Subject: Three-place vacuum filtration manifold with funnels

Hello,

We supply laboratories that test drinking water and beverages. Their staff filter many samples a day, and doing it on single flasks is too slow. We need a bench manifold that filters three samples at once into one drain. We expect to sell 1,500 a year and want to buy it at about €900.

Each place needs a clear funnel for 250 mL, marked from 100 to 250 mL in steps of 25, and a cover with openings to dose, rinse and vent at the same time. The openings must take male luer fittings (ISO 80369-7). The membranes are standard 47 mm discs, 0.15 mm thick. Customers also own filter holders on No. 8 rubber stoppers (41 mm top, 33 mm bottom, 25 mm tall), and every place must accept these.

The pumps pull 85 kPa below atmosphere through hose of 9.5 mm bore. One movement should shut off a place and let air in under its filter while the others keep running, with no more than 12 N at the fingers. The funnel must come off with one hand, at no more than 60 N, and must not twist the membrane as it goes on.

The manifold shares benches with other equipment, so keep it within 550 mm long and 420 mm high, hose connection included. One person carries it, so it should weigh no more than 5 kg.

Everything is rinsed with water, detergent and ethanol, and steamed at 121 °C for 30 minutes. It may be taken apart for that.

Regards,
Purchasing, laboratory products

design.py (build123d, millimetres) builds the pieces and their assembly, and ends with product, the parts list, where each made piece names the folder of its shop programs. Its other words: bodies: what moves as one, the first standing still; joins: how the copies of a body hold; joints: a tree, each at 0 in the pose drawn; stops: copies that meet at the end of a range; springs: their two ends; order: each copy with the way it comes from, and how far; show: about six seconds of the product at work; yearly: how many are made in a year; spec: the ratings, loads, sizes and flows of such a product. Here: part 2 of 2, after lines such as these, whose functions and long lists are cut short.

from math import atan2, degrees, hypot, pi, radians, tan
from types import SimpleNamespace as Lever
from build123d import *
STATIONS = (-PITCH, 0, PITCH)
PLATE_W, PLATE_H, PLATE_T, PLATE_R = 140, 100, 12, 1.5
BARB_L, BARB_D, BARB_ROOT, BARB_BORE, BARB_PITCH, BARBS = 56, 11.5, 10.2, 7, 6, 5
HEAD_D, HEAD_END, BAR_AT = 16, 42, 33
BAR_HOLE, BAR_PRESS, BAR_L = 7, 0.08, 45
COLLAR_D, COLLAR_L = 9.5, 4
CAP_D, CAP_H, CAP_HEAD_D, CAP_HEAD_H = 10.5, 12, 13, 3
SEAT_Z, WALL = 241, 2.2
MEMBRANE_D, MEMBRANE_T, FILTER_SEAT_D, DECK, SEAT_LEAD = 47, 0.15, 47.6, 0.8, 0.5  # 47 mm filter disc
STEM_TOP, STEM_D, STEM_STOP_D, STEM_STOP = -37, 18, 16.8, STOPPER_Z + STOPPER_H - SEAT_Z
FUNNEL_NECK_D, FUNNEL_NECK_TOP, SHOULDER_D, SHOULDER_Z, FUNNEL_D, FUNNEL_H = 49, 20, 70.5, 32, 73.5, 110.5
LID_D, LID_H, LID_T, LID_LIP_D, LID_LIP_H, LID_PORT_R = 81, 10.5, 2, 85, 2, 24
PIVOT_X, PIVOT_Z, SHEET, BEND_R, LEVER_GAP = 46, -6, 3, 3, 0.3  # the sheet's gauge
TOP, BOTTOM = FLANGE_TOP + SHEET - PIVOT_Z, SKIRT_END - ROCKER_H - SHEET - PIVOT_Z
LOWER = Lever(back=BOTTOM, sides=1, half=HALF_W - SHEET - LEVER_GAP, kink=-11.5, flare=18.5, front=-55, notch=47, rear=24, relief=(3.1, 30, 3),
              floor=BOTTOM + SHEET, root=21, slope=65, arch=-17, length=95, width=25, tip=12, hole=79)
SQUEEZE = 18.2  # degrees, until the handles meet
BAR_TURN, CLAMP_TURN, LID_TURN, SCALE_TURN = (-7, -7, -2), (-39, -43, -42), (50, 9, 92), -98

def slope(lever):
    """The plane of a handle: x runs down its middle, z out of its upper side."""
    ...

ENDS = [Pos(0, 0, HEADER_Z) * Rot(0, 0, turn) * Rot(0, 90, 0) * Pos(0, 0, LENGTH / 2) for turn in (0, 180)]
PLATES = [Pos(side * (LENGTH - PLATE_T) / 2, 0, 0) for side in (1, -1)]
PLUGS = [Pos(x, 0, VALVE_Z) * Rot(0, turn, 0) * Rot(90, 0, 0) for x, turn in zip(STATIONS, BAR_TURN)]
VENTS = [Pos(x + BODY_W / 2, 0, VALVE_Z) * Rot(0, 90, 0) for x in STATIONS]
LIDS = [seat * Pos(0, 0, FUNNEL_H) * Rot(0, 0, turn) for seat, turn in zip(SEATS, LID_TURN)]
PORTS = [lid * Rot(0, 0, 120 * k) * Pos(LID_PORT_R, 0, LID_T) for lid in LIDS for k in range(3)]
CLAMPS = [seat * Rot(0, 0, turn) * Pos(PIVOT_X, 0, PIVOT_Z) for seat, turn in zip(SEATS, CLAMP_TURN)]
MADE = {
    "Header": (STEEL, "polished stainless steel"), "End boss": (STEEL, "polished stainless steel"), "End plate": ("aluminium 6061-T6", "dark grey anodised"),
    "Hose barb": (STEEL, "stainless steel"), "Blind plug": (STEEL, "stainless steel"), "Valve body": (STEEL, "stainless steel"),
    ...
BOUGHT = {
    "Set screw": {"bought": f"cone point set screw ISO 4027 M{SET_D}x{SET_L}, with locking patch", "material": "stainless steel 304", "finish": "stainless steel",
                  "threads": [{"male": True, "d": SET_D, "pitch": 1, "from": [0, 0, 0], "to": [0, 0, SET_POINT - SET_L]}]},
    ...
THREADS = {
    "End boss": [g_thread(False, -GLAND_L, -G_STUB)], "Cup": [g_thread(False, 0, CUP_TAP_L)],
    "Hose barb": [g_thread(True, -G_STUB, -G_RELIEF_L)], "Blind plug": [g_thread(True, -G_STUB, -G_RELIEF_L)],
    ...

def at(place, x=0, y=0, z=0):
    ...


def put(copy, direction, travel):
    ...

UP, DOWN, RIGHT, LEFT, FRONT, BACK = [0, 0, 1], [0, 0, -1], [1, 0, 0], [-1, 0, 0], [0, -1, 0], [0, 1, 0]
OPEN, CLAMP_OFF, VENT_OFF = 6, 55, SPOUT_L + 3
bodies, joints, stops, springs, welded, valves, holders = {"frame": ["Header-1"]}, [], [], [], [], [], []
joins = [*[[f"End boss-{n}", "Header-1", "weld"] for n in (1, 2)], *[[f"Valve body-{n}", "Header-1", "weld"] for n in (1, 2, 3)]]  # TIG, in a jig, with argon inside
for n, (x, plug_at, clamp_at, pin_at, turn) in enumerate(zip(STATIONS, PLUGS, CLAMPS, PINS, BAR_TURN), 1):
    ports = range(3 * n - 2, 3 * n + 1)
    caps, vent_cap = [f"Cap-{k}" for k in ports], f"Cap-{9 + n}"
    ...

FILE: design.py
order = [
    {"put": ["Header-1"]}, put("End boss-1", RIGHT, 20), put("End boss-2", LEFT, 20), *welded,
    put("End plate-1", RIGHT, 20), put("End plate-2", LEFT, 20), {"put": ["Set screw-1", "Set screw-2"], "from": DOWN, "travel": 20},
    {"group": "outlet", "steps": [{"put": ["Hose barb-1"]}, put("End seal-1", LEFT, 20)]}, put("@outlet", RIGHT, 20),
    {"group": "blind end", "steps": [{"put": ["Blind plug-1"]}, put("End seal-2", RIGHT, 20)]}, put("@blind end", LEFT, 20), *valves, *holders]

GRIP = at(CLAMPS[1] * slope(LOWER).location, 65, 0, -SHEET)
acts = [
    {"act": "lift", "mate": "bench", "grip": "End plate-1", "at": at(PLATES[0], z=PLATE_H - 3), "by": ["weight"], "curve": [[0, 0], [1, 36], [100, 36]], "source": "worked"},
    {"act": "hose on barb", "mate": "hose 9.5", "grip": "Hose barb-1", "at": at(ENDS[0], z=BARB_L), "hold": "End plate-1", "by": ["hose stretched over the crests"],
     "curve": [[0, 0], [6, 25], [13, 35], [20, 45], [26, 55]], "source": "worked"},
    {"act": "seat stopper", "joint": "stopper 2", "from": 30, "to": 0, "grip": "Base-2", "at": [0, -STEM_D / 2, SEAT_Z + STEM_TOP - 10], "hold": "Cup-2", "by": [["Stopper-2", "Cup-2"]],
     "curve": [[30, -2], [2, -2], [1, 15], [0, 40]], "source": "worked"},
    {"act": "push cap", "joint": "port 4", "from": 0, "to": 15, "grip": "Cap-4", "at": at(PORTS[3], z=CAP_H - 2), "hold": "Lid-2", "by": [["Cap-4", "Lid-2"]],
     "curve": [[0, 0], [0.3, 6], [4, 3.5], [8, 0.5], [15, 0]], "source": "worked"},
    {"act": "lid off", "joint": "lid 2", "from": 0, "to": 20, "grip": "Lid-2", "at": at(LIDS[1], LID_D / 2, 0, -3), "hold": "Funnel-2", "by": [["Lid-2", "Funnel-2"]],
     "curve": [[0, 0], [0.2, 14], [1, 10], [2, 0.2], [20, 0.2]], "source": "worked"},
    {"act": "turn stopcock", "joint": "valve 2", "from": -7, "to": 83, "grip": "Handle bar-2", "at": at(PLUGS[1], BAR_L / 2 - 4, 0, BAR_AT), "hold": "Valve body-2",
     "by": [["Valve plug-2", "Valve body-2"], ["Plug washer-2", "Valve body-2"], "O-ring-2"], "curve": [[-7, 0], [-5, 300], [1, 250], [83, 250]], "source": "worked"},
    {"act": "push cap", "joint": "vent 2", "from": 0, "to": VENT_OFF, "grip": "Cap-11", "at": at(VENTS[1], z=COLLAR_L + CAP_H - 2), "hold": "Valve body-2", "by": [["Cap-11", "Vent nipple-2"]],
     "curve": [[0, 0], [0.3, 6], [4, 3.5], [8, 0.5], [VENT_OFF, 0]], "source": "worked"},
    {"act": "spring clamp", "joint": "squeeze 2", "from": 0, "to": SQUEEZE, "grip": "Lower lever-2", "at": GRIP, "hold": "Upper lever-2", "by": ["Clamp spring-3", "Clamp spring-4"],
     "curve": [[0, 33], [SQUEEZE, 51]], "source": "worked"},
    {"act": "slide clamp off", "joint": "clamp off 2", "from": 0, "to": CLAMP_OFF, "grip": "Upper lever-2", "at": at(CLAMPS[1], -10, 0, TOP), "hold": "Funnel-2",
     "by": [["Upper lever-2", "Funnel-2"]], "curve": [[0, 0.5], [CLAMP_OFF, 0.5]], "source": "worked"},
    {"act": "lift funnel", "joint": "funnel 2", "from": 0, "to": 40, "grip": "Funnel-2", "at": [-FUNNEL_NECK_D / 2, 0, SEAT_Z + FUNNEL_NECK_TOP - 6], "hold": "Base-2", "by": [["Funnel-2", "Base-2"]],
     "curve": [[0, 0.9], [40, 0.9]], "source": "worked"},
    {"act": "thin pick", "joint": "membrane 2", "from": 0, "to": 15, "grip": "Membrane-2", "at": [0, 0.5 - MEMBRANE_D / 2, SEAT_Z + MEMBRANE_T], "hold": "Base-2", "by": ["suction"],
     "curve": [[0, 0], [1, 0.2], [4, 0.01], [15, 0.01]], "source": "worked"}]

product = {
    "name": "Three-place vacuum filtration manifold", "yearly": 1500,
    "pieces": {name: {"folder": name.lower().replace(" ", "_"), "material": material, "finish": finish, **({"threads": THREADS[name]} if name in THREADS else {})}
               for name, (material, finish) in MADE.items()} | BOUGHT,
    "bodies": bodies, "joins": joins, "joints": joints, "stops": stops, "springs": springs, "order": order,
    "show": [{"move": {"port 1": 15, "port 4": 15, "port 7": 15}, "seconds": 0.6}, {"move": {"valve 1": 83, "valve 2": 83, "valve 3": 88}, "seconds": 1.2}, {"move": {"valve 2": -7}, "seconds": 0.7},
             {"move": {"vent 2": VENT_OFF}, "seconds": 0.5}, {"move": {"squeeze 2": 15}, "seconds": 0.7}, {"move": {"clamp off 2": CLAMP_OFF}, "seconds": 0.9}, {"move": {"funnel 2": 40, "lid 2": 20}, "seconds": 1},
             {"move": {"membrane 2": 15}, "seconds": 0.7}],
    "spec": {
        "size": [465, None, 366], "grams": 3700, "bar": -0.85, "range_c": [4, 121], "meets": ["water", "ethanol", "autoclave"], "acts": acts,
        "wetted": [f"{name}-1" for name in ("Lid", "Funnel", "Gasket", "Membrane", "Support plate", "Base", "Stopper", "Cup", "Seal", "Valve body", "Valve plug", "Vent nipple",
                                             "Cap", "Header", "End boss", "End seal", "Blind plug", "Hose barb")],
        "mates": [["Base-1", "filter 47"], ["Membrane-1", "filter disc 47"], ["Lid-1", "luer female"], ["End boss-1", "G1/4"]],
        "loads": [{"in": "Header-1", "bar": -0.85}, *[{"joint": f"squeeze {n}", "newtons": 60} for n in (1, 2, 3)]],
        "flows": [{"of": "water", "bar": -0.85, "in": [x, 0, SEAT_Z + 50], "out": at(ENDS[0], z=BARB_L - 3), "open": {f"valve {n}": 90 + turn}, "shut": {f"valve {n}": turn}, "bore": 4}
                  for n, (x, turn) in enumerate(zip(STATIONS, BAR_TURN), 1)]},
}
